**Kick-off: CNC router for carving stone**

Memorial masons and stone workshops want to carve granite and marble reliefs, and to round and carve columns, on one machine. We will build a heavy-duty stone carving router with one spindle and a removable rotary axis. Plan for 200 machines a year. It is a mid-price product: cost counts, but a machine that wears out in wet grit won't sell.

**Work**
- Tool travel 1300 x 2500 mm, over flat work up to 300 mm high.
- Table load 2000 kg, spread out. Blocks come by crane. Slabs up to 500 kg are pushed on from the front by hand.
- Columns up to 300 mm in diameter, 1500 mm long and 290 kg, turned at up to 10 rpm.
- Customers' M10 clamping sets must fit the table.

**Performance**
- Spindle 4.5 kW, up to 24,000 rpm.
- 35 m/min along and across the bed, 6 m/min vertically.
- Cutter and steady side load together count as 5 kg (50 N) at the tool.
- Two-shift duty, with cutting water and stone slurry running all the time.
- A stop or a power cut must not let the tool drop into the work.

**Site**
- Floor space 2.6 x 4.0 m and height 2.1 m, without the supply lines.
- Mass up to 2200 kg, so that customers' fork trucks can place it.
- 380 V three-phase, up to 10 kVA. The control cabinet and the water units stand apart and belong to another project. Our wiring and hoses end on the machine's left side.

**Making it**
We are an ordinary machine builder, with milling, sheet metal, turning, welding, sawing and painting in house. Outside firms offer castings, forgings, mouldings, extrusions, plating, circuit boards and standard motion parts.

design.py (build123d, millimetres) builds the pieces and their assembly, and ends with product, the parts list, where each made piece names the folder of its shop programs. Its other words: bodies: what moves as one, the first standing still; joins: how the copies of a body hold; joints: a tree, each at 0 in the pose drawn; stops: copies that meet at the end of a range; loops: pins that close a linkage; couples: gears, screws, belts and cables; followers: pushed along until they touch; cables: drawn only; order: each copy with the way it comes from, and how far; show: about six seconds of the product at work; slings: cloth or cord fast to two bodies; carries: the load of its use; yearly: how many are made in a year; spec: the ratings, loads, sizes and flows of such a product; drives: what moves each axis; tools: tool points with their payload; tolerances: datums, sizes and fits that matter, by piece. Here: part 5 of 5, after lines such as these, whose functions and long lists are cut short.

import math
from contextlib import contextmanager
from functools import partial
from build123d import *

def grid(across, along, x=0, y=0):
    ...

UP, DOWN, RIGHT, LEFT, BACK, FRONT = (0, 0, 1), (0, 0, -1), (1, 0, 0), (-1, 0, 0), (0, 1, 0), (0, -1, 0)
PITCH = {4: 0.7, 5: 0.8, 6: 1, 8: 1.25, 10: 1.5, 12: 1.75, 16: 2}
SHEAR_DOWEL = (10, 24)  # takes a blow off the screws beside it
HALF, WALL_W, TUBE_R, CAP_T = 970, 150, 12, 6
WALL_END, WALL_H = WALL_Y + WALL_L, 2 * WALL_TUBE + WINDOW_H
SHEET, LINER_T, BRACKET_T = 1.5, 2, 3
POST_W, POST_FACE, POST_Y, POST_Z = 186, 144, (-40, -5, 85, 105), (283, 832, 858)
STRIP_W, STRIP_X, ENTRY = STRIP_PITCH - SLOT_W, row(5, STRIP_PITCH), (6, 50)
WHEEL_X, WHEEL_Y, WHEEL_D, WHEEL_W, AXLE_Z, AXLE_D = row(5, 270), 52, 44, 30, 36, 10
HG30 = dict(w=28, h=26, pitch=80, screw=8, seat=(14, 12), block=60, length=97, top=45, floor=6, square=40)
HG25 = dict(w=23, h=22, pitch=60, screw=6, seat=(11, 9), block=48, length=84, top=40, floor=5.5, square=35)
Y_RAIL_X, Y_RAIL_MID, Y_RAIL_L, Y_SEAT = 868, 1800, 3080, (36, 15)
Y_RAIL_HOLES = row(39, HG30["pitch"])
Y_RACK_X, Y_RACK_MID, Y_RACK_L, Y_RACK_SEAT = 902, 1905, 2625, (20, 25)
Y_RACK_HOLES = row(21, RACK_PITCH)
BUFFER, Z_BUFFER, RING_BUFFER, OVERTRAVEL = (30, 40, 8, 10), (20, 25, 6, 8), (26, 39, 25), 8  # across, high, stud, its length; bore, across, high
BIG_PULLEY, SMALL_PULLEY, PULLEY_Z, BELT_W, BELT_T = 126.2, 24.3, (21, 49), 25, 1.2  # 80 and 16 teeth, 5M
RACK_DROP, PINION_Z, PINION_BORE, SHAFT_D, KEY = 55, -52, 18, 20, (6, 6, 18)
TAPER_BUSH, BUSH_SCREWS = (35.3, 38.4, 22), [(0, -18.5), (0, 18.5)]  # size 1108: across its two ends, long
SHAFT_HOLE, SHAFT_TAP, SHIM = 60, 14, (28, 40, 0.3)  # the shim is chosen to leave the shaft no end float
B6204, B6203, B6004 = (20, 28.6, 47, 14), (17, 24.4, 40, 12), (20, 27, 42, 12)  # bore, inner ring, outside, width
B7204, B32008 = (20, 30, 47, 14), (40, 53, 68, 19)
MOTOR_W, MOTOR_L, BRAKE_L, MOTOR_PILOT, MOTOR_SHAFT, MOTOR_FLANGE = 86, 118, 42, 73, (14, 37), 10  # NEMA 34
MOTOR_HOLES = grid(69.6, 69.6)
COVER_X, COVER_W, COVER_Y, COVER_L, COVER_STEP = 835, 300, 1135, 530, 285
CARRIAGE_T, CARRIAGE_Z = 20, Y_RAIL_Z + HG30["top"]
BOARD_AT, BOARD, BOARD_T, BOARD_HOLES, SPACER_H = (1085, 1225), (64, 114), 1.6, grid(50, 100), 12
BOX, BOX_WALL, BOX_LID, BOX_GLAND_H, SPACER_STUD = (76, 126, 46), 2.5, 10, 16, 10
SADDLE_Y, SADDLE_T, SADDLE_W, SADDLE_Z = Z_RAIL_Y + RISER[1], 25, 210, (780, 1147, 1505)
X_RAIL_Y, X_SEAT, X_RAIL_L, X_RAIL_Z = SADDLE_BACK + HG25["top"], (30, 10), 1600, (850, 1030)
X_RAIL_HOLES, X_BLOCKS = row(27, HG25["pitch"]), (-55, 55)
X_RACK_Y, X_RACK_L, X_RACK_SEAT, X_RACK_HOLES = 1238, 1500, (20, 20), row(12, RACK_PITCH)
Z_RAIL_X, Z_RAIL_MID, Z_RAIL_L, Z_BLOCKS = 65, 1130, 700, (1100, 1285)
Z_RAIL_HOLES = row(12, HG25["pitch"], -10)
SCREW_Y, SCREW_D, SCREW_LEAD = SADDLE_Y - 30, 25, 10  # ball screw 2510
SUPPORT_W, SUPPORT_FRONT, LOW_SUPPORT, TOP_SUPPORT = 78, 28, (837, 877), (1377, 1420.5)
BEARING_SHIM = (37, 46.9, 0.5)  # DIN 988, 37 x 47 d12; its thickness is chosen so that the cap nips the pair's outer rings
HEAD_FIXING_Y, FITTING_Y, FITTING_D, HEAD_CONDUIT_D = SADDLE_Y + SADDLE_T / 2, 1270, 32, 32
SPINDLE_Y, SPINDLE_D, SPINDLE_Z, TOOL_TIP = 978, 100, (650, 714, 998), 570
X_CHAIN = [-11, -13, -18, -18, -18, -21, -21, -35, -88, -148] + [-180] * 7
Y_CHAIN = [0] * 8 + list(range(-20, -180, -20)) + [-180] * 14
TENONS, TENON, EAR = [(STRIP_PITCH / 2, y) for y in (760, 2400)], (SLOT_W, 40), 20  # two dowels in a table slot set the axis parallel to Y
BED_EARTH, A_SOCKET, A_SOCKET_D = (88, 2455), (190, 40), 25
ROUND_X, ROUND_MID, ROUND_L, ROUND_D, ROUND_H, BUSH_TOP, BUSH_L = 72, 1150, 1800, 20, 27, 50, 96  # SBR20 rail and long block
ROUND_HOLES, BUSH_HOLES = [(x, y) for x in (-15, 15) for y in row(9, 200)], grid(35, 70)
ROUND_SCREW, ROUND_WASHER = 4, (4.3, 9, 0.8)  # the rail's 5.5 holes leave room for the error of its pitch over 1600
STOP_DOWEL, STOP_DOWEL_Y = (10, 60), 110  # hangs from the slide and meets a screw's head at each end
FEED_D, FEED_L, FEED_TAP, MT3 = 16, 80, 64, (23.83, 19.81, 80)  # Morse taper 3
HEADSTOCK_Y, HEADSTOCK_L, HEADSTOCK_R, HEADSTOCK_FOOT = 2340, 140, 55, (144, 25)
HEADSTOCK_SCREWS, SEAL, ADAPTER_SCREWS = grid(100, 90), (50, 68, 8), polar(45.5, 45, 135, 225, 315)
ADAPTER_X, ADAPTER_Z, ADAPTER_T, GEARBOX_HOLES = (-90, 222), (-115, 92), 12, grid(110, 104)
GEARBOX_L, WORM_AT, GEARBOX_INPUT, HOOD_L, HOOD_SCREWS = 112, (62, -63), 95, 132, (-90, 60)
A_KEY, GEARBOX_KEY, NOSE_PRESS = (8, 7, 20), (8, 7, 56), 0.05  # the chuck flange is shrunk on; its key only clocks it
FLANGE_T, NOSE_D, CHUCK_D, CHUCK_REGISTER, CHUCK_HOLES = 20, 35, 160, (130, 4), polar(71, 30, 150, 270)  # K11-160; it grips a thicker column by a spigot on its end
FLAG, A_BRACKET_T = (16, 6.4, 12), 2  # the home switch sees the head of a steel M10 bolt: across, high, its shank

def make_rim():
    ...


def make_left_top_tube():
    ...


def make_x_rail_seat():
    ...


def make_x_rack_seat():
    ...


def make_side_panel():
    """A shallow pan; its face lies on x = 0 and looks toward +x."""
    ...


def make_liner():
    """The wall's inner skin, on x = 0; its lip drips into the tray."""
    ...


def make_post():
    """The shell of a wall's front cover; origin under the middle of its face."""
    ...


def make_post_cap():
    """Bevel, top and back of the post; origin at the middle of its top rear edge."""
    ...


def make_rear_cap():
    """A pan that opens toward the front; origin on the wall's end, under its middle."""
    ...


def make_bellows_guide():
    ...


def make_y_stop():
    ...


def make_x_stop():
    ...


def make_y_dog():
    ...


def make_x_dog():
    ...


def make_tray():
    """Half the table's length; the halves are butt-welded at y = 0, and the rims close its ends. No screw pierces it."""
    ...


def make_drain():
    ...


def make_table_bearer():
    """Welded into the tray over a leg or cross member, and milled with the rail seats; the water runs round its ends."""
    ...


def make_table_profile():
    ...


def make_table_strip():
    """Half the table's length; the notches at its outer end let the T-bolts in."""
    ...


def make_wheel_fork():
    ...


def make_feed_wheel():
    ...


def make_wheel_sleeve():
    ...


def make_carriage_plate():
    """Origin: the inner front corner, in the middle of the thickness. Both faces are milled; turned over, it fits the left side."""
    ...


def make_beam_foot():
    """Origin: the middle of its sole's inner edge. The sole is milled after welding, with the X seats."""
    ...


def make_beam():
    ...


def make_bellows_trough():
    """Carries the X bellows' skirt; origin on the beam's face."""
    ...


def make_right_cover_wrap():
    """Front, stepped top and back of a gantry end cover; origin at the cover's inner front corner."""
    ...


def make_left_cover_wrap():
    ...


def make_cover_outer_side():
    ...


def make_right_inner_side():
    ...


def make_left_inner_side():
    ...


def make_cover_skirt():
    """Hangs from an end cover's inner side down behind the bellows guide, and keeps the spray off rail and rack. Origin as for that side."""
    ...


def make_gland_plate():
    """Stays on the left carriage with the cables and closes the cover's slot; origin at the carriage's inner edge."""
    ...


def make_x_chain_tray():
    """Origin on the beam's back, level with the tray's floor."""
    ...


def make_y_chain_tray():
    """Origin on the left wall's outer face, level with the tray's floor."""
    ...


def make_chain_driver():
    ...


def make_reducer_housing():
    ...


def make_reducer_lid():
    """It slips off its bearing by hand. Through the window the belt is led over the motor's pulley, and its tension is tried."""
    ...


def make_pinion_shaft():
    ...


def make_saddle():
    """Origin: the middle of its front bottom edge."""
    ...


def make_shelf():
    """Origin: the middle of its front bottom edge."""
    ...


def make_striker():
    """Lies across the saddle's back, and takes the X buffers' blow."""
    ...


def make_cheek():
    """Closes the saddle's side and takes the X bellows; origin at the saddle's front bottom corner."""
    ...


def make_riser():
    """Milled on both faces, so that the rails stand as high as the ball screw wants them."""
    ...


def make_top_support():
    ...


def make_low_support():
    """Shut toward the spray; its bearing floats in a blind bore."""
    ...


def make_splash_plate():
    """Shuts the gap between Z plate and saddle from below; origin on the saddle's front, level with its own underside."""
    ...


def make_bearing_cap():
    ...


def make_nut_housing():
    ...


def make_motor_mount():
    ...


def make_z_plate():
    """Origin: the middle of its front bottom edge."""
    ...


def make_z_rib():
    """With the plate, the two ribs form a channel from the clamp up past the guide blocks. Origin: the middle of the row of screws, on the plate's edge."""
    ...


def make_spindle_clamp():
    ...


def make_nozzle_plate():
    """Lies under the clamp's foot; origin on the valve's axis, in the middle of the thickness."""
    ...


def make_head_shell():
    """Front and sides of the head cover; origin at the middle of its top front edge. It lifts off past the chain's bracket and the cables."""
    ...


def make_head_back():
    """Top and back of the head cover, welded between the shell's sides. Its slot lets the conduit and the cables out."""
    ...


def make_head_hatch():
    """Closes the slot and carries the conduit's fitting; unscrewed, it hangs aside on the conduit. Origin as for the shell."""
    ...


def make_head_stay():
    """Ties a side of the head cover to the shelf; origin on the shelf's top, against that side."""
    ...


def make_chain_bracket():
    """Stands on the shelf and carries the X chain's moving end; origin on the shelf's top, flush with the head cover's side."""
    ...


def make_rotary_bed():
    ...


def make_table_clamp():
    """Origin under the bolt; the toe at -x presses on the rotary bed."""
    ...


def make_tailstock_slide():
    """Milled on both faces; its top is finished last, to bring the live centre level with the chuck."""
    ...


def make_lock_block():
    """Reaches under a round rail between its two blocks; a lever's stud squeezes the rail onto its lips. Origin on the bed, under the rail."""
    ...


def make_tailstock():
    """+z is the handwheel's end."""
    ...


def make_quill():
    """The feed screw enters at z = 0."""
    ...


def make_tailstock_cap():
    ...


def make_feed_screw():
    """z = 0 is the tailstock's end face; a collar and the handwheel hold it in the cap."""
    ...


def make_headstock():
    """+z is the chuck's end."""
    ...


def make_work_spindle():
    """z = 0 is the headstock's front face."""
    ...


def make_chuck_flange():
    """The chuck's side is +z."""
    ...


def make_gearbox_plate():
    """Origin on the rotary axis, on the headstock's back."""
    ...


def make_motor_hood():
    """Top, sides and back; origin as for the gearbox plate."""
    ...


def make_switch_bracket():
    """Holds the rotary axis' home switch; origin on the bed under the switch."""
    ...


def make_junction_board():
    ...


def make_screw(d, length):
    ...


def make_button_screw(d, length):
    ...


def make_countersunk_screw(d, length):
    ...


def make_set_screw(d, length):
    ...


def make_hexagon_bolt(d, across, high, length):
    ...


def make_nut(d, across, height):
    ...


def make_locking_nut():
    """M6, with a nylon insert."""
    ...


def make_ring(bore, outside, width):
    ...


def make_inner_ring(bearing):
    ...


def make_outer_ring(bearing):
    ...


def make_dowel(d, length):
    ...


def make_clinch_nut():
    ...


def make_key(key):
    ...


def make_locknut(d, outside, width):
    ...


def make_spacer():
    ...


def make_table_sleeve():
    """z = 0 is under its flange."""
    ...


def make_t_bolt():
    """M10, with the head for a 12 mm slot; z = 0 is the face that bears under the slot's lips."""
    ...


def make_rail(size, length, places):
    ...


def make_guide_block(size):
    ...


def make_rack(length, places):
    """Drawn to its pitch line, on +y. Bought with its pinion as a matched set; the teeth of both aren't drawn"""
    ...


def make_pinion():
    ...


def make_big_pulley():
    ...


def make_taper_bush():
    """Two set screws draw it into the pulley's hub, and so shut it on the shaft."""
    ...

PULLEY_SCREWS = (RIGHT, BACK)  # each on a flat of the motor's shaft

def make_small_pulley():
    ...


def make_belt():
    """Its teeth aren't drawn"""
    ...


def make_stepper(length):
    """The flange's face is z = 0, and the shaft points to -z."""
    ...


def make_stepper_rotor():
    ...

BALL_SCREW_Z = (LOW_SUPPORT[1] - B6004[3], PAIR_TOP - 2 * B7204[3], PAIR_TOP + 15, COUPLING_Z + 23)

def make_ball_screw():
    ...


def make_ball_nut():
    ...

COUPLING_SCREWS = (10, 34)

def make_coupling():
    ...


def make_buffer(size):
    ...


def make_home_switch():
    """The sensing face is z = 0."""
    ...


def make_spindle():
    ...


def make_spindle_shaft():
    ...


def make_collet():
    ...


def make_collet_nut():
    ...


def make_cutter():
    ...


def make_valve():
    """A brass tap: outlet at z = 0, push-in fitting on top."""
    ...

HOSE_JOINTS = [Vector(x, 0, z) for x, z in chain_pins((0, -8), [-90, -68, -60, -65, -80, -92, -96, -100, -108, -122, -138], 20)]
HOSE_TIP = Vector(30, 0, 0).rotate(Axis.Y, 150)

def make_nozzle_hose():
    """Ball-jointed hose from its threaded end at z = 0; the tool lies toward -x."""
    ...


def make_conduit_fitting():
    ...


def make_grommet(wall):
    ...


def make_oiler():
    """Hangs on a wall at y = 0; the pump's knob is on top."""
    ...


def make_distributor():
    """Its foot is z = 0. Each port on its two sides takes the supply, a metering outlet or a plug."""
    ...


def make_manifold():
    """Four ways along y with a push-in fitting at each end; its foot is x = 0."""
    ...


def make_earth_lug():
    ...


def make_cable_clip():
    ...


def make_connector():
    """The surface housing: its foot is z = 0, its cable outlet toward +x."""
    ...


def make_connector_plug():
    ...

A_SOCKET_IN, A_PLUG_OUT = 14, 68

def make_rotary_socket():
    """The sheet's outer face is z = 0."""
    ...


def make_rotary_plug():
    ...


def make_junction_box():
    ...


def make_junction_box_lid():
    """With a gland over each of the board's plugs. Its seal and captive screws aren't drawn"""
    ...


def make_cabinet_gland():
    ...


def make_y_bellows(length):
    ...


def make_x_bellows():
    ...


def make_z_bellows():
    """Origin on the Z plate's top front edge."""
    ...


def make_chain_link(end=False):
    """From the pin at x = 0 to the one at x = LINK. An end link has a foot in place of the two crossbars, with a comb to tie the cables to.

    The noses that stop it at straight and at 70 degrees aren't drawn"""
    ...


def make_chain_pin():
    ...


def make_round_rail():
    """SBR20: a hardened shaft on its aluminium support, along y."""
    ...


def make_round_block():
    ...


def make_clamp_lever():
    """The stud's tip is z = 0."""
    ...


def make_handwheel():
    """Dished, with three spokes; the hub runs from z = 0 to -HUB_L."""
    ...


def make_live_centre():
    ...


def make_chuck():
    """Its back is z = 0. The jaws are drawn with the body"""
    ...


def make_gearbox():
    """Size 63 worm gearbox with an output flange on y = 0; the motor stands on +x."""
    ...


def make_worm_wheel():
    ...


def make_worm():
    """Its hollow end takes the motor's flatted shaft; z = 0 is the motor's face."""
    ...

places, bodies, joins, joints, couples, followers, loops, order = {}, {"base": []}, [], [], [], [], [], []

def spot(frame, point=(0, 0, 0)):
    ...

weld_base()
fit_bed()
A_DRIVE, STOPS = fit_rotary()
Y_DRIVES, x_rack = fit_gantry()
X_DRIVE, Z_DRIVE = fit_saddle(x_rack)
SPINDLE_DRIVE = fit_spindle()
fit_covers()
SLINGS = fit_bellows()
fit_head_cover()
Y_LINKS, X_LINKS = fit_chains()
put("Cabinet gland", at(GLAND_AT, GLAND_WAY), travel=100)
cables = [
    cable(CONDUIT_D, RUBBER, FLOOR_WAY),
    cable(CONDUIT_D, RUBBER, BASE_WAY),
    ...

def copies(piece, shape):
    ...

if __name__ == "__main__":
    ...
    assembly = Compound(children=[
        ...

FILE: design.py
        *copies("Left top tube", make_left_top_tube()),  # Left top tube
        *copies("Tray", make_tray()),  # Tray
        *copies("Drain", make_drain()),  # Drain
        *copies("Table bearer", make_table_bearer()),  # Table bearer
        *copies("Rim", make_rim()),  # Rim
        *copies("Side panel", make_side_panel()),  # Side panel
        *copies("Liner", make_liner()),  # Liner
        *copies("Table profile", make_table_profile()),  # Table profile
        *copies("Table strip", make_table_strip()),  # Table strip
        *copies("Table sleeve", make_table_sleeve()),  # Table sleeve
        *copies("Wheel fork", make_wheel_fork()),  # Wheel fork
        *copies("Wheel sleeve", make_wheel_sleeve()),  # Wheel sleeve
        *copies("Feed wheel", make_feed_wheel()),  # Feed wheel
        *copies("Base connector", make_connector()),  # Base connector
        *copies("Connector plug", make_connector_plug()),  # Connector plug
        *copies("Hose manifold", make_manifold()),  # Hose manifold
        *copies("Earth lug", make_earth_lug()),  # Earth lug
        *copies("T-bolt", make_t_bolt()),  # T-bolt
        *copies("Rotary bed", make_rotary_bed()),  # Rotary bed
        *copies("Round rail", make_round_rail()),  # Round rail
        *copies("Round rail block", make_round_block()),  # Round rail block
        *copies("Tailstock slide", make_tailstock_slide()),  # Tailstock slide
        *copies("Lock block", make_lock_block()),  # Lock block
        *copies("Tailstock", make_tailstock()),  # Tailstock
        *copies("Quill", make_quill()),  # Quill
        *copies("Feed screw", make_feed_screw()),  # Feed screw
        *copies("Tailstock cap", make_tailstock_cap()),  # Tailstock cap
        *copies("Handwheel", make_handwheel()),  # Handwheel
        *copies("Live centre", make_live_centre()),  # Live centre
        *copies("Clamp lever", make_clamp_lever()),  # Clamp lever
        *copies("Headstock", make_headstock()),  # Headstock
        *copies("Taper bearing outer ring", make_outer_ring(B32008)),  # Taper bearing outer ring
        *copies("Taper bearing inner ring", make_inner_ring(B32008)),  # Taper bearing inner ring
        *copies("Lip seal", make_ring(*SEAL)),  # Lip seal
        *copies("Work spindle", make_work_spindle()),  # Work spindle
        *copies("Locknut M40", make_locknut(40, 58, 9)),  # Locknut M40
        *copies("Gearbox plate", make_gearbox_plate()),  # Gearbox plate
        *copies("Worm wheel", make_worm_wheel()),  # Worm wheel
        *copies("Worm", make_worm()),  # Worm
        *copies("Worm gearbox", make_gearbox()),  # Worm gearbox
        *copies("Stepper motor", make_stepper(MOTOR_L)),  # Stepper motor
        *copies("Stepper motor rotor", make_stepper_rotor()),  # Stepper motor rotor
        *copies("Switch bracket", make_switch_bracket()),  # Switch bracket
        *copies("Home switch", make_home_switch()),  # Home switch
        *copies("Switch nut", make_nut(12, 18, 6)),  # Switch nut
        *copies("Cable clip", make_cable_clip()),  # Cable clip
        *copies("Chuck flange", make_chuck_flange()),  # Chuck flange
        *copies("Chuck", make_chuck()),  # Chuck
        *copies("Motor hood", make_motor_hood()),  # Motor hood
        *copies("Rotary socket", make_rotary_socket()),  # Rotary socket
        *copies("Socket nut", make_nut(A_SOCKET_D, 30, 4)),  # Socket nut
        *copies("Rotary plug", make_rotary_plug()),  # Rotary plug
        *copies("Table clamp", make_table_clamp()),  # Table clamp
        *copies("Bellows guide", make_bellows_guide()),  # Bellows guide
        *copies("Y rail", make_rail(HG30, Y_RAIL_L, Y_RAIL_HOLES)),  # Y rail
        *copies("Y block", make_guide_block(HG30)),  # Y block
        *copies("Y rack", make_rack(Y_RACK_L, Y_RACK_HOLES)),  # Y rack
        *copies("Y stop", make_y_stop()),  # Y stop
        *copies("Buffer", make_buffer(BUFFER)),  # Buffer
        *copies("Y dog", make_y_dog()),  # Y dog
        *copies("Carriage plate", make_carriage_plate()),  # Carriage plate
        *copies("Oil distributor", make_distributor()),  # Oil distributor
        *copies("Beam", make_beam()),  # Beam
        *copies("Beam foot", make_beam_foot()),  # Beam foot
        *copies("X rail seat", make_x_rail_seat()),  # X rail seat
        *copies("X rack seat", make_x_rack_seat()),  # X rack seat
        *copies("Bellows trough", make_bellows_trough()),  # Bellows trough
        *copies("X rail", make_rail(HG25, X_RAIL_L, X_RAIL_HOLES)),  # X rail
        *copies("Block 25", make_guide_block(HG25)),  # Block 25
        *copies("X rack", make_rack(X_RACK_L, X_RACK_HOLES)),  # X rack
        *copies("X stop", make_x_stop()),  # X stop
        *copies("X dog", make_x_dog()),  # X dog
        *copies("Reducer housing", make_reducer_housing()),  # Reducer housing
        *copies("Bearing 6204 outer ring", make_outer_ring(B6204)),  # Bearing 6204 outer ring
        *copies("Bearing 6204 inner ring", make_inner_ring(B6204)),  # Bearing 6204 inner ring
        *copies("Pinion shaft", make_pinion_shaft()),  # Pinion shaft
        *copies("Pulley 80T", make_big_pulley()),  # Pulley 80T
        *copies("Taper bush", make_taper_bush()),  # Taper bush
        *copies("Bearing 6203 outer ring", make_outer_ring(B6203)),  # Bearing 6203 outer ring
        *copies("Bearing 6203 inner ring", make_inner_ring(B6203)),  # Bearing 6203 inner ring
        *copies("Belt", make_belt()),  # Belt
        *copies("Shim ring", make_ring(*SHIM)),  # Shim ring
        *copies("Reducer lid", make_reducer_lid()),  # Reducer lid
        *copies("Pulley 16T", make_small_pulley()),  # Pulley 16T
        *copies("Pinion", make_pinion()),  # Pinion
        *copies("Pinion washer", make_ring(6.4, 26, 3)),  # Pinion washer
        *copies("Cable bush", make_grommet(CARRIAGE_T)),  # Cable bush
        *copies("Gland plate", make_gland_plate()),  # Gland plate
        *copies("Grommet", make_grommet(BRACKET_T)),  # Grommet
        *copies("Oiler", make_oiler()),  # Oiler
        *copies("Junction box", make_junction_box()),  # Junction box
        *copies("Board spacer", make_spacer()),  # Board spacer
        *copies("Junction board", make_junction_board()),  # Junction board
        *copies("Junction box lid", make_junction_box_lid()),  # Junction box lid
        *copies("Saddle", make_saddle()),  # Saddle
        *copies("Shelf", make_shelf()),  # Shelf
        *copies("Striker", make_striker()),  # Striker
        *copies("Top support", make_top_support()),  # Top support
        *copies("Bearing 7204 outer ring", make_outer_ring(B7204)),  # Bearing 7204 outer ring
        *copies("Bearing 7204 inner ring", make_inner_ring(B7204)),  # Bearing 7204 inner ring
        *copies("Bearing shim", make_ring(*BEARING_SHIM)),  # Bearing shim
        *copies("Bearing cap", make_bearing_cap()),  # Bearing cap
        *copies("Ring buffer", make_ring(*RING_BUFFER)),  # Ring buffer
        *copies("Ball screw", make_ball_screw()),  # Ball screw
        *copies("Ball nut", make_ball_nut()),  # Ball nut
        *copies("Nut housing", make_nut_housing()),  # Nut housing
        *copies("Bearing 6004 outer ring", make_outer_ring(B6004)),  # Bearing 6004 outer ring
        *copies("Bearing 6004 inner ring", make_inner_ring(B6004)),  # Bearing 6004 inner ring
        *copies("Locknut M20", make_locknut(20, 32, 10)),  # Locknut M20
        *copies("Low support", make_low_support()),  # Low support
        *copies("Z buffer", make_buffer(Z_BUFFER)),  # Z buffer
        *copies("Coupling", make_coupling()),  # Coupling
        *copies("Motor mount", make_motor_mount()),  # Motor mount
        *copies("Brake motor", make_stepper(MOTOR_L + BRAKE_L)),  # Brake motor
        *copies("Brake motor rotor", make_stepper_rotor()),  # Brake motor rotor
        *copies("Cheek", make_cheek()),  # Cheek
        *copies("Riser", make_riser()),  # Riser
        *copies("Z rail", make_rail(HG25, Z_RAIL_L, Z_RAIL_HOLES)),  # Z rail
        *copies("Splash plate", make_splash_plate()),  # Splash plate
        *copies("Z plate", make_z_plate()),  # Z plate
        *copies("Z rib", make_z_rib()),  # Z rib
        *copies("Spindle clamp", make_spindle_clamp()),  # Spindle clamp
        *copies("Spindle", make_spindle()),  # Spindle
        *copies("Spindle shaft", make_spindle_shaft()),  # Spindle shaft
        *copies("Collet", make_collet()),  # Collet
        *copies("Collet nut", make_collet_nut()),  # Collet nut
        *copies("Cutter", make_cutter()),  # Cutter
        *copies("Nozzle plate", make_nozzle_plate()),  # Nozzle plate
        *copies("Nozzle hose", make_nozzle_hose()),  # Nozzle hose
        *copies("Water valve", make_valve()),  # Water valve
        *copies("Post", make_post()),  # Post
        *copies("Post cap", make_post_cap()),  # Post cap
        *copies("Rear cap", make_rear_cap()),  # Rear cap
        *copies("Right cover wrap", make_right_cover_wrap()),  # Right cover wrap
        *copies("Cover outer side", make_cover_outer_side()),  # Cover outer side
        *copies("Right inner side", make_right_inner_side()),  # Right inner side
        *copies("Left cover wrap", make_left_cover_wrap()),  # Left cover wrap
        *copies("Left inner side", make_left_inner_side()),  # Left inner side
        *copies("Cover skirt", make_cover_skirt()),  # Cover skirt
        *copies("Front Y bellows", make_y_bellows(COVER_Y - POST_Y[2])),  # Front Y bellows
        *copies("Rear Y bellows", make_y_bellows(WALL_END + CAP_T - COVER_Y - COVER_L)),  # Rear Y bellows
        *copies("X bellows", make_x_bellows()),  # X bellows
        *copies("Z bellows", make_z_bellows()),  # Z bellows
        *copies("Head stay", make_head_stay()),  # Head stay
        *copies("Head shell", make_head_shell()),  # Head shell
        *copies("Head back", make_head_back()),  # Head back
        *copies("Conduit fitting", make_conduit_fitting()),  # Conduit fitting
        *copies("Fitting nut", make_nut(FITTING_D, 41, 7)),  # Fitting nut
        *copies("Head hatch", make_head_hatch()),  # Head hatch
        *copies("Y chain tray", make_y_chain_tray()),  # Y chain tray
        *copies("Chain driver", make_chain_driver()),  # Chain driver
        *copies("Chain end", make_chain_link(end=True)),  # Chain end
        *copies("Chain link", make_chain_link()),  # Chain link
        *copies("Chain pin", make_chain_pin()),  # Chain pin
        *copies("X chain tray", make_x_chain_tray()),  # X chain tray
        *copies("Chain bracket", make_chain_bracket()),  # Chain bracket
        *copies("Cabinet gland", make_cabinet_gland()),  # Cabinet gland
        *copies("Button screw M4x10", make_button_screw(4, 10)),  # Button screw M4x10
        *copies("Button screw M5x8", make_button_screw(5, 8)),  # Button screw M5x8
        *copies("Button screw M5x10", make_button_screw(5, 10)),  # Button screw M5x10
        *copies("Button screw M5x12", make_button_screw(5, 12)),  # Button screw M5x12
        *copies("Button screw M5x16", make_button_screw(5, 16)),  # Button screw M5x16
        *copies("Button screw M6x8", make_button_screw(6, 8)),  # Button screw M6x8
        *copies("Button screw M6x10", make_button_screw(6, 10)),  # Button screw M6x10
        *copies("Button screw M6x12", make_button_screw(6, 12)),  # Button screw M6x12
        *copies("Button screw M6x16", make_button_screw(6, 16)),  # Button screw M6x16
        *copies("Clinch nut M5", make_clinch_nut()),  # Clinch nut M5
        *copies("Countersunk screw M8x25", make_countersunk_screw(8, 25)),  # Countersunk screw M8x25

        *copies("Dowel 4x30", make_dowel(4, 30)),  # Dowel 4x30
        *copies("Dowel 8x24", make_dowel(8, 24)),  # Dowel 8x24
        *copies("Dowel 10x24", make_dowel(*SHEAR_DOWEL)),  # Dowel 10x24
        *copies("Dowel 10x40", make_dowel(10, 40)),  # Dowel 10x40
        *copies("Dowel 10x60", make_dowel(*STOP_DOWEL)),  # Dowel 10x60
        *copies("Dowel 12x40", make_dowel(*TENON)),  # Dowel 12x40
        *copies("Hexagon bolt M10x12", make_hexagon_bolt(10, *FLAG)),  # Hexagon bolt M10x12
        *copies("Key 6x6x18", make_key(KEY)),  # Key 6x6x18
        *copies("Key 8x7x20", make_key(A_KEY)),  # Key 8x7x20
        *copies("Key 8x7x56", make_key(GEARBOX_KEY)),  # Key 8x7x56
        *copies("Nut M6", make_locking_nut()),  # Nut M6
        *copies("Nut M10", make_nut(10, 16, 8.4)),  # Nut M10
        *copies("Screw M4x8", make_screw(4, 8)),  # Screw M4x8
        *copies("Screw M4x12", make_screw(4, 12)),  # Screw M4x12
        *copies("Screw M4x20", make_screw(4, 20)),  # Screw M4x20
        *copies("Screw M5x10", make_screw(5, 10)),  # Screw M5x10
        *copies("Screw M5x12", make_screw(5, 12)),  # Screw M5x12
        *copies("Screw M5x16", make_screw(5, 16)),  # Screw M5x16
        *copies("Screw M5x20", make_screw(5, 20)),  # Screw M5x20
        *copies("Screw M5x25", make_screw(5, 25)),  # Screw M5x25
        *copies("Screw M5x30", make_screw(5, 30)),  # Screw M5x30
        *copies("Screw M5x50", make_screw(5, 50)),  # Screw M5x50
        *copies("Screw M6x16", make_screw(6, 16)),  # Screw M6x16
        *copies("Screw M6x20", make_screw(6, 20)),  # Screw M6x20
        *copies("Screw M6x22", make_screw(6, 22)),  # Screw M6x22
        *copies("Screw M6x25", make_screw(6, 25)),  # Screw M6x25
        *copies("Screw M6x40", make_screw(6, 40)),  # Screw M6x40
        *copies("Screw M6x50", make_screw(6, 50)),  # Screw M6x50
        *copies("Screw M8x8", make_screw(8, 8)),  # Screw M8x8
        *copies("Screw M8x22", make_screw(8, 22)),  # Screw M8x22
        *copies("Screw M8x25", make_screw(8, 25)),  # Screw M8x25
        *copies("Screw M8x30", make_screw(8, 30)),  # Screw M8x30
        *copies("Screw M8x35", make_screw(8, 35)),  # Screw M8x35
        *copies("Screw M8x70", make_screw(8, 70)),  # Screw M8x70
        *copies("Screw M8x85", make_screw(8, 85)),  # Screw M8x85
        *copies("Screw M12x35", make_screw(12, 35)),  # Screw M12x35
        *copies("Set screw M6x8", make_set_screw(6, 8)),  # Set screw M6x8
        *copies("Set screw M6x12", make_set_screw(6, 12)),  # Set screw M6x12
        *copies("Set screw M6x16", make_set_screw(6, 16)),  # Set screw M6x16
        *copies("Washer M4", make_ring(*ROUND_WASHER)),  # Washer M4
        *copies("Washer M5", make_ring(5.3, 10, 1)),  # Washer M5
        *copies("Washer M6", make_ring(6.4, 12, 1.6)),  # Washer M6
        *copies("Washer M8", make_ring(8.4, 16, 1.6)),  # Washer M8
        *copies("Washer M10", make_ring(10.5, 20, 2)),  # Washer M10
    ])

GREEN, BLACK, ZINC, ANODISED = "#7fdc52 paint", "#181818 paint", "zinc steel", "anodised aluminium"
S235, DC01, ALU = "mild steel S235", "steel DC01", "aluminium 6061-T6"


def made(material, finish, *names, **more):
    return {name: {"folder": name.lower().replace(" ", "_"), "material": material, "finish": finish, **more} for name in names}


def bought(name, material, finish, *pieces, **more):
    return {piece: {"bought": name, "material": material, "finish": finish, **more} for piece in pieces}


def thread(d, start, way, length, male=False, pitch=None):
    return {"male": male, "d": d, "pitch": pitch or PITCH[d], "from": list(start), "to": list(Vector(start) + Vector(way) * length)}


def block_threads(size):
    return [thread(size["screw"], (x, y, size["top"]), DOWN, 12) for x, y in grid(size["square"], size["square"])]


def locking(kind, size):
    """Screws through sheet, and other short ones, stretch too little to stay tight: they come with a nylon patch, which doesn't harm plastics."""
    d, length = map(int, size[1:].split("x"))
    return " with thread lock patch DIN 267-28" if kind == "Button screw" or kind == "Screw" and length <= 3 * d else ""


def standard_screws():
    kinds = {"Screw": "ISO4762", "Button screw": "ISO7380", "Countersunk screw": "ISO10642", "Set screw": "ISO4026"}
    parts = [(name, *name.rpartition(" ")[::2]) for name in places]
    return {name: {"bought": f"{kinds[kind]} {size}{locking(kind, size)}", "material": "stainless steel 304"} for name, kind, size in parts if kind in kinds}


def rolled(name, headings, first, *bends):
    """A drag chain's hinges when it has rolled on: bent so from link number first, and straight elsewhere. A link that FOLLOWS finds its own bend."""
    bent = dict(enumerate(bends, first))
    return {f"{name} link {i}": bent.get(i, 0) - (headings[i - 1] - headings[i]) for i in range(1, len(headings) - 1) if bent.get(i) != FOLLOWS}


FOLLOWS, x_rolled, y_rolled = "follows", partial(rolled, "X chain", X_CHAIN), partial(rolled, "Y chain", Y_CHAIN)
TOP_BACK, TOP_SEAT = [(0, y, TOP_SUPPORT[1] - TOP_SUPPORT[0] - B7204[3]) for y in (SADDLE_Y - SCREW_Y, 0)]
STEPPER = "NEMA 34 stepper motor 86BYG250, 8.5 N m, 6 A"
BRAKE_MOTOR = STEPPER + ", with 24 V 4 N m spring-applied brake"
SPINDLE_UNIT = "water-cooled spindle motor 100 mm, 4.5 kW 380 V 24000 rpm, ER25, with thermal switch"
GEARBOX = "worm gearbox NMRV063 80:1 with output flange"
RACK_SET, SCREW_SET = "helical rack and pinion set, module 1.5, 30 teeth, hardened", "ball screw SFU2510 with wipers, ends machined"
CHAIN, SEALED = "drag chain 35 x 54, pitch 70, with strain-relief ends", "with double seals and scrapers"
ROTARY_CONNECTOR = "circular connector M23, 4 power, earth and 3 signal contacts, IP67"
BIG_PULLEY_SET = "timing pulley HTD 5M-25, 80 teeth, with taper clamping bush 1108"

pieces = {
    **made(S235, BLACK, "Front leg", "Leg", "Leg cap", "Manifold cap", "Connector cap", "Side rail", "Cross member", "Spine", "Rim",
           "Right top tube", "Left top tube", "Right bottom tube", "Left bottom tube", "Upright", "Right front upright", "Left front upright",
           "Wall end", "Y rail seat", "Y stop seat", "Y rack seat", "Beam", "Beam foot", "X rail seat", "X rack seat", "Carriage plate", "Rotary bed", "Tailstock slide"),
    **made(DC01, GREEN, "Side panel", "Post", "Post cap", "Right cover wrap", "Left cover wrap", "Cover outer side", "Right inner side",
           "Left inner side", "Gland plate", "Head shell", "Head back", "Head hatch", "Bellows trough", "Rear cap"),
    **made(DC01, BLACK, "Liner", "X chain tray", "Y chain tray", "Motor hood", "Cheek", "Cover skirt", "Splash plate", "Head stay"),
    **made("structural steel S355", BLACK, "Wheel fork"),
    **made(S235, GREEN, "Bellows guide", "Chain bracket"),
    **made(S235, ZINC, "Table clamp", "Bearing cap", "Y dog", "X dog", "Lock block"),
    **made("stainless steel 304", BLACK, "Tray", "Drain", "Table bearer"),
    **made("stainless steel 304", "stainless steel", "Nozzle plate", "Switch bracket", "Wheel sleeve"),
    **made("aluminium 6063-T6", ANODISED, "Table profile"),
    **made("PVC", "#b4b5b8 plastic", "Table strip"),
    **made("acetal (POM)", "white plastic", "Feed wheel"),
    **made(ALU, ANODISED, "Y stop", "X stop", "Chain driver", "Reducer housing", "Reducer lid", "Saddle", "Shelf", "Riser", "Top support",
           "Low support", "Nut housing", "Motor mount", "Z plate", "Z rib", "Gearbox plate", "Striker"),
    **made("aluminium A356", "#8a9096 aluminium", "Spindle clamp"),
    **made("cast iron", BLACK, "Tailstock", "Headstock"),
    **made("steel C45", "blackened steel", "Pinion shaft", "Tailstock cap", "Chuck flange"),
    **made("steel C45", "blackened steel", "Work spindle", threads=[thread(40, (0, 0, HEADSTOCK_L + 10), DOWN, 12, True, 1.5)]),
    **made("steel C45", "steel", "Quill", threads=[thread(FEED_D, (0, 0, 0), UP, FEED_TAP)]),
    **made("steel C45", "blackened steel", "Feed screw", threads=[thread(FEED_D, (0, 0, FEED_L), DOWN, FEED_L - 16, True)]),
    **made("FR4", "green", "Junction board"),
    **standard_screws(),
    "Nut M6": {"bought": "ISO7040 M6"}, "Nut M10": {"bought": "ISO4032 M10"}, "Switch nut": {"bought": "ISO4035 M12x1"},
    **{f"Washer M{d}": {"bought": f"ISO7089 M{d}"} for d in (4, 5, 6, 8, 10)}, "Clinch nut M5": {"bought": "CLINCH M5"},
    **{name: {"bought": name.replace("Dowel", "ISO2338")} for name in places if name.startswith("Dowel")},
    **bought("ISO4017 M10x12", "steel", ZINC, "Hexagon bolt M10x12"),
    **bought("shim ring DIN 988 28 x 40 x 0.3", "steel", "steel", "Shim ring"),
    **bought("shim ring DIN 988 37 x 47 x 0.5", "steel", "steel", "Bearing shim"),
    **bought("flanged spacer sleeve 6.6 x 10 x 12", "stainless steel 304", "stainless steel", "Table sleeve"),
    **{f"Key {size}": {"bought": f"parallel key DIN 6885 A {size}", "material": "steel C45", "finish": "steel"} for size in ("6x6x18", "8x7x20", "8x7x56")},
    **{f"Bearing {n} {ring} ring": {"bought": f"BEARING {n}"} for n in (6204, 6203, 6004) for ring in ("outer", "inner")},
    **bought("sealed angular-contact ball bearing 7204 2RS", "bearing steel 100Cr6", "steel", "Bearing 7204 outer ring", "Bearing 7204 inner ring"),
    **bought("taper roller bearing 32008", "bearing steel 100Cr6", "steel", "Taper bearing outer ring", "Taper bearing inner ring"),
    **bought("shaft lip seal 50 x 68 x 8", "rubber NBR", "black rubber", "Lip seal"),
    **bought("self-locking locknut GUK M20x1", "steel", "blackened steel", "Locknut M20", threads=[thread(20, (0, 0, 0), UP, 10, pitch=1)]),
    **bought("self-locking locknut GUK M40x1.5", "steel", "blackened steel", "Locknut M40", threads=[thread(40, (0, 0, 0), UP, 9, pitch=1.5)]),
    **bought("shaft end washer 6.4 x 26 x 3", "steel", ZINC, "Pinion washer"),
    **bought("T-slot bolt M10x80 for a 12 mm slot, head 18 x 18 x 7", "steel", ZINC, "T-bolt", threads=[thread(10, (0, 0, 80), DOWN, 50, True)]),
    **bought("hexagon spacer M4x12", "brass", "brass", "Board spacer", threads=[thread(4, (0, 0, 0), DOWN, SPACER_STUD, True), thread(4, (0, 0, SPACER_H), DOWN, 9)]),
    **bought(f"linear guide HG30, {SEALED}", "bearing steel 100Cr6", "steel", "Y rail"),
    **bought(f"linear guide HG30, {SEALED}", "bearing steel 100Cr6", "steel", "Y block", grams=880, threads=block_threads(HG30)),
    **bought(f"linear guide HG25, {SEALED}", "bearing steel 100Cr6", "steel", "X rail", "Z rail"),
    **bought(f"linear guide HG25, {SEALED}", "bearing steel 100Cr6", "steel", "Block 25", grams=510, threads=block_threads(HG25)),
    **bought("supported round linear guide SBR20", "hardened shaft steel", "chrome", "Round rail", grams=6100),
    **bought("supported round linear guide SBR20", "aluminium", "aluminium", "Round rail block", grams=400,
             threads=[thread(6, (x, y, BUSH_TOP), DOWN, 12) for x, y in BUSH_HOLES]),
    **bought(RACK_SET, "steel C45", "steel", "Y rack", "X rack", "Pinion"),
    **bought(SCREW_SET, "hardened shaft steel", "steel", "Ball screw", threads=[thread(20, (0, 0, BALL_SCREW_Z[2] - BALL_SCREW_Z[0]), DOWN, 16, True, 1)]),
    **bought(SCREW_SET, "steel", "steel", "Ball nut"),
    **bought(BIG_PULLEY_SET, "cast iron", "blackened steel", "Pulley 80T", threads=[thread(6, (x, y, TAPER_BUSH[2]), DOWN, 14) for x, y in BUSH_SCREWS]),
    **bought(BIG_PULLEY_SET, "cast iron", "steel", "Taper bush"),
    **bought("timing pulley HTD 5M-25, 16 teeth", "steel", "blackened steel", "Pulley 16T",
             threads=[thread(6, Vector(way) * 7 + (0, 0, PULLEY_Z[1] - PULLEY_Z[0] + 6), way, 8) for way in PULLEY_SCREWS]),
    **bought("timing belt HTD 500-5M-25", "rubber CR", "black rubber", "Belt"),
    **bought("jaw coupling 40 x 50, bores 14", "aluminium", "aluminium", "Coupling", threads=[thread(6, (20, 0, z), LEFT, 13) for z in COUPLING_SCREWS]),
    **bought(STEPPER, "steel", "black paint", "Stepper motor", grams=2900),
    **bought(STEPPER, "steel", "steel", "Stepper motor rotor", grams=900),
    **bought(BRAKE_MOTOR, "steel", "black paint", "Brake motor", grams=4000),
    **bought(BRAKE_MOTOR, "steel", "steel", "Brake motor rotor", grams=1000),
    **bought(SPINDLE_UNIT, "stainless steel 304", "stainless steel", "Spindle", grams=10500),
    **bought(SPINDLE_UNIT, "steel", "steel", "Spindle shaft", grams=3000, threads=[thread(32, (0, 0, -24), UP, 16, True, 1.5)]),
    **bought("collet nut ER25", "steel", "blackened steel", "Collet nut", threads=[thread(32, (0, 0, -11), DOWN, 15, pitch=1.5)]),
    **bought("spring collet ER25, 10 mm", "spring steel", "steel", "Collet"),
    **bought("diamond engraving cutter 10 x 80", "steel", "steel", "Cutter"),
    **bought("coolant tap M12 with 8 mm push-in fitting", "brass", "#d0782a brass", "Water valve", threads=[thread(12, (0, 0, 0), UP, 10, pitch=1.25)]),
    **bought("ball-jointed coolant hose with nozzle", "acetal (POM)", "#3038b0 plastic", "Nozzle hose", threads=[thread(12, (0, 0, 0), UP, 11, True, 1.25)]),
    **bought("inductive proximity switch M12, 4 mm range, 24 V, NPN, IP67", "brass", "chrome", "Home switch", grams=45, threads=[thread(12, (0, 0, 0), UP, 50, True, 1)]),
    **{name: {"bought": f"polyurethane buffer {d} x {h}, 90 Shore A, with M{stud} stud", "material": "TPU", "finish": "black rubber",
              "threads": [thread(stud, (0, 0, 0), DOWN, length, True)]} for name, (d, h, stud, length) in (("Buffer", BUFFER), ("Z buffer", Z_BUFFER))},
    **bought("polyurethane ring buffer 26 x 39 x 25, 90 Shore A", "TPU", "black rubber", "Ring buffer"),
    **bought("metering oil distributor, eight ports for 4 mm tube", "brass", "brass", "Oil distributor"),
    **bought("junction box 76 x 126 x 46, IP67, with six cable glands", "PC", "grey plastic", "Junction box", "Junction box lid"),
    **bought(ROTARY_CONNECTOR, "brass", "chrome", "Rotary socket", grams=60, threads=[thread(A_SOCKET_D, (0, 0, 0), DOWN, A_SOCKET_IN, True, 1.5)]),
    **bought(ROTARY_CONNECTOR, "brass", "chrome", "Rotary plug", grams=120),
    **bought("locknut M25x1.5", "brass", "chrome", "Socket nut", threads=[thread(A_SOCKET_D, (0, 0, 0), UP, 4, pitch=1.5)]),
    **bought("hand oil pump 0.4 l", "aluminium", "aluminium", "Oiler", grams=900),
    **bought("heavy connector 24B with power and signal inserts, IP65", "aluminium", "#202020 paint", "Base connector", "Connector plug", grams=450),
    **bought("four-way coupling block with 8 and 10 mm push-in fittings", "brass", "brass", "Hose manifold"),
    **bought("angled ring terminal M6, 6 mm2", "copper", "tin", "Earth lug"),
    **bought("cable clip for 4.5 mm", "PA6", "black plastic", "Cable clip"),
    **bought("conduit gland and plug for the control cabinet", "PA6", "black plastic", "Cabinet gland", grams=120),
    **bought("conduit fitting M32", "PA6", "black plastic", "Conduit fitting", threads=[thread(FITTING_D, (0, 0, 0), DOWN, 12, True, 1.5)]),
    **bought("locknut M32x1.5", "PA6", "black plastic", "Fitting nut", threads=[thread(FITTING_D, (0, 0, 0), UP, 7, pitch=1.5)]),
    **bought("cable grommet 70", "rubber EPDM", "black rubber", "Grommet"),
    **bought("cable grommet 70 for a 20 mm wall", "rubber EPDM", "black rubber", "Cable bush"),
    **{name: {"bought": f"pleated way cover, {name.lower()}", "material": "fabric", "finish": "#161618 fabric"}
       for name in ("Front Y bellows", "Rear Y bellows", "X bellows", "Z bellows")},
    **bought(CHAIN, "PA6-GF30", "black plastic", "Chain link", "Chain end"),
    **bought(CHAIN, "PA6", "#e6d21e plastic", "Chain pin"),
    **bought("adjustable clamping lever M8x35 with brass pad", "steel", "black paint", "Clamp lever", threads=[thread(8, (0, 0, 0), UP, 35, True)]),
    **bought("three-spoke handwheel 160, bore 12", "aluminium", "#eeeeee paint", "Handwheel"),
    **bought("live centre MT3", "steel", "steel", "Live centre"),
    **bought("three-jaw chuck K11-160", "steel", "steel", "Chuck", grams=8900, threads=[thread(8, (x, y, 0), UP, 16) for x, y in CHUCK_HOLES]),
    **bought(GEARBOX, "aluminium", "#8c9aa8 paint", "Worm gearbox", grams=3900,
             threads=[thread(8, (x, 0, z), BACK, 12) for x, z in GEARBOX_HOLES] +
                     [thread(6, (GEARBOX_INPUT, WORM_AT[0] + y, WORM_AT[1] + z), LEFT, 14) for y, z in MOTOR_HOLES]),
    **bought(GEARBOX, "phosphor bronze", "bronze", "Worm wheel", grams=1500),
    **bought(GEARBOX, "steel", "steel", "Worm", grams=800),
}

product = {
    "name": "Heavy-duty stone carving router",
    "yearly": 200,
    "pieces": pieces,
    "bodies": bodies,
    "joins": joins,
    "joints": joints,
    "stops": STOPS,
    "loops": loops,
    "couples": couples,
    "followers": followers,
    "slings": SLINGS,
    "drives": [
        # 4 N m at feed and 8.5 held, x 5 x 0.95 on the pinion's radius; Y has two such drives
        *[{"joint": "Y", "by": by, "rated": 790, "peak": 1690, "speed": 583} for by in Y_DRIVES],
        {"joint": "X", "by": X_DRIVE, "rated": 790, "peak": 1690, "speed": 583},
        {"joint": "Z", "by": Z_DRIVE, "rated": 2200, "peak": 4800, "speed": 100, "brake": True},
        {"joint": "spindle", "by": SPINDLE_DRIVE, "rated": 1.8, "peak": 2.7, "speed": 144000},
        {"joint": "rotary", "by": A_DRIVE, "rated": 130, "peak": 220, "speed": 60},
    ],
    "tools": [{"on": "Collet nut-1", "at": [0, SPINDLE_Y, TOOL_TIP], "payload_kg": 5}],
    "cables": cables,
    "order": order,
    "tolerances": {  # the support's back and its bearing seat are finished in one set-up
        "Top support": {"general": "ISO 2768-mK", "datums": [TOP_BACK, TOP_SEAT],
                        "features": [{"at": TOP_SEAT, "size": "H7", "position": 0.04}, {"at": TOP_BACK, "place": 0.02}]},
    },
    "carries": [{"on": [f"Table strip-{i + 1}" for i in range(2 * len(STRIP_X))], "newtons": 20000},
                {"on": ["Chuck-1", "Live centre-1"], "newtons": 2900},  # a granite column, 300 across and 1500 long
                {"on": [f"Feed wheel-{i + 1}" for i in range(len(WHEEL_X))], "newtons": 5000}],  # a full 50 mm slab; blocks are set down by crane
    "show": [
        {"move": {"Y": 320, "spindle": 720, **y_rolled(10, 10, *6 * [FOLLOWS], 20)}, "seconds": 1.5},
        {"move": {"rotary": 180, "Z": -30, "spindle": 1440}, "seconds": 1.2},
        {"move": {"X": -150, "spindle": 1800, **x_rolled(7, 5, 15, *3 * [FOLLOWS])}, "seconds": 0.5, "steady": True},
        {"move": {"X": -300, "spindle": 2160, **x_rolled(7, 5, 5, *3 * [FOLLOWS], 30, 5)}, "seconds": 0.5, "steady": True},
        {"move": {"Z": -230, "spindle": 2880}, "seconds": 0.8},
        {"move": {"Y": 0, "X": -380, "spindle": 3600, **y_rolled(8, 20, 20, 20, *6 * [FOLLOWS]), **x_rolled(9, *3 * [FOLLOWS], 60, 15)}, "seconds": 1.2},
        {"move": {"Z": 0, "rotary": 360, "spindle": 4320}, "seconds": 0.8},
    ],
    "spec": {
        "grams": 1_900_000,
        "volts": 380,
        "watts": 7000,
        "flows": [{"of": "water", "bar": 0.5, "in": spot(tap, (0, 0, 40)), "out": spot(hose, HOSE_JOINTS[-1] + 0.6 * HOSE_TIP), "bore": 3}
                  for tap, hose in zip(places["Water valve"], places["Nozzle hose"])],
    },
}
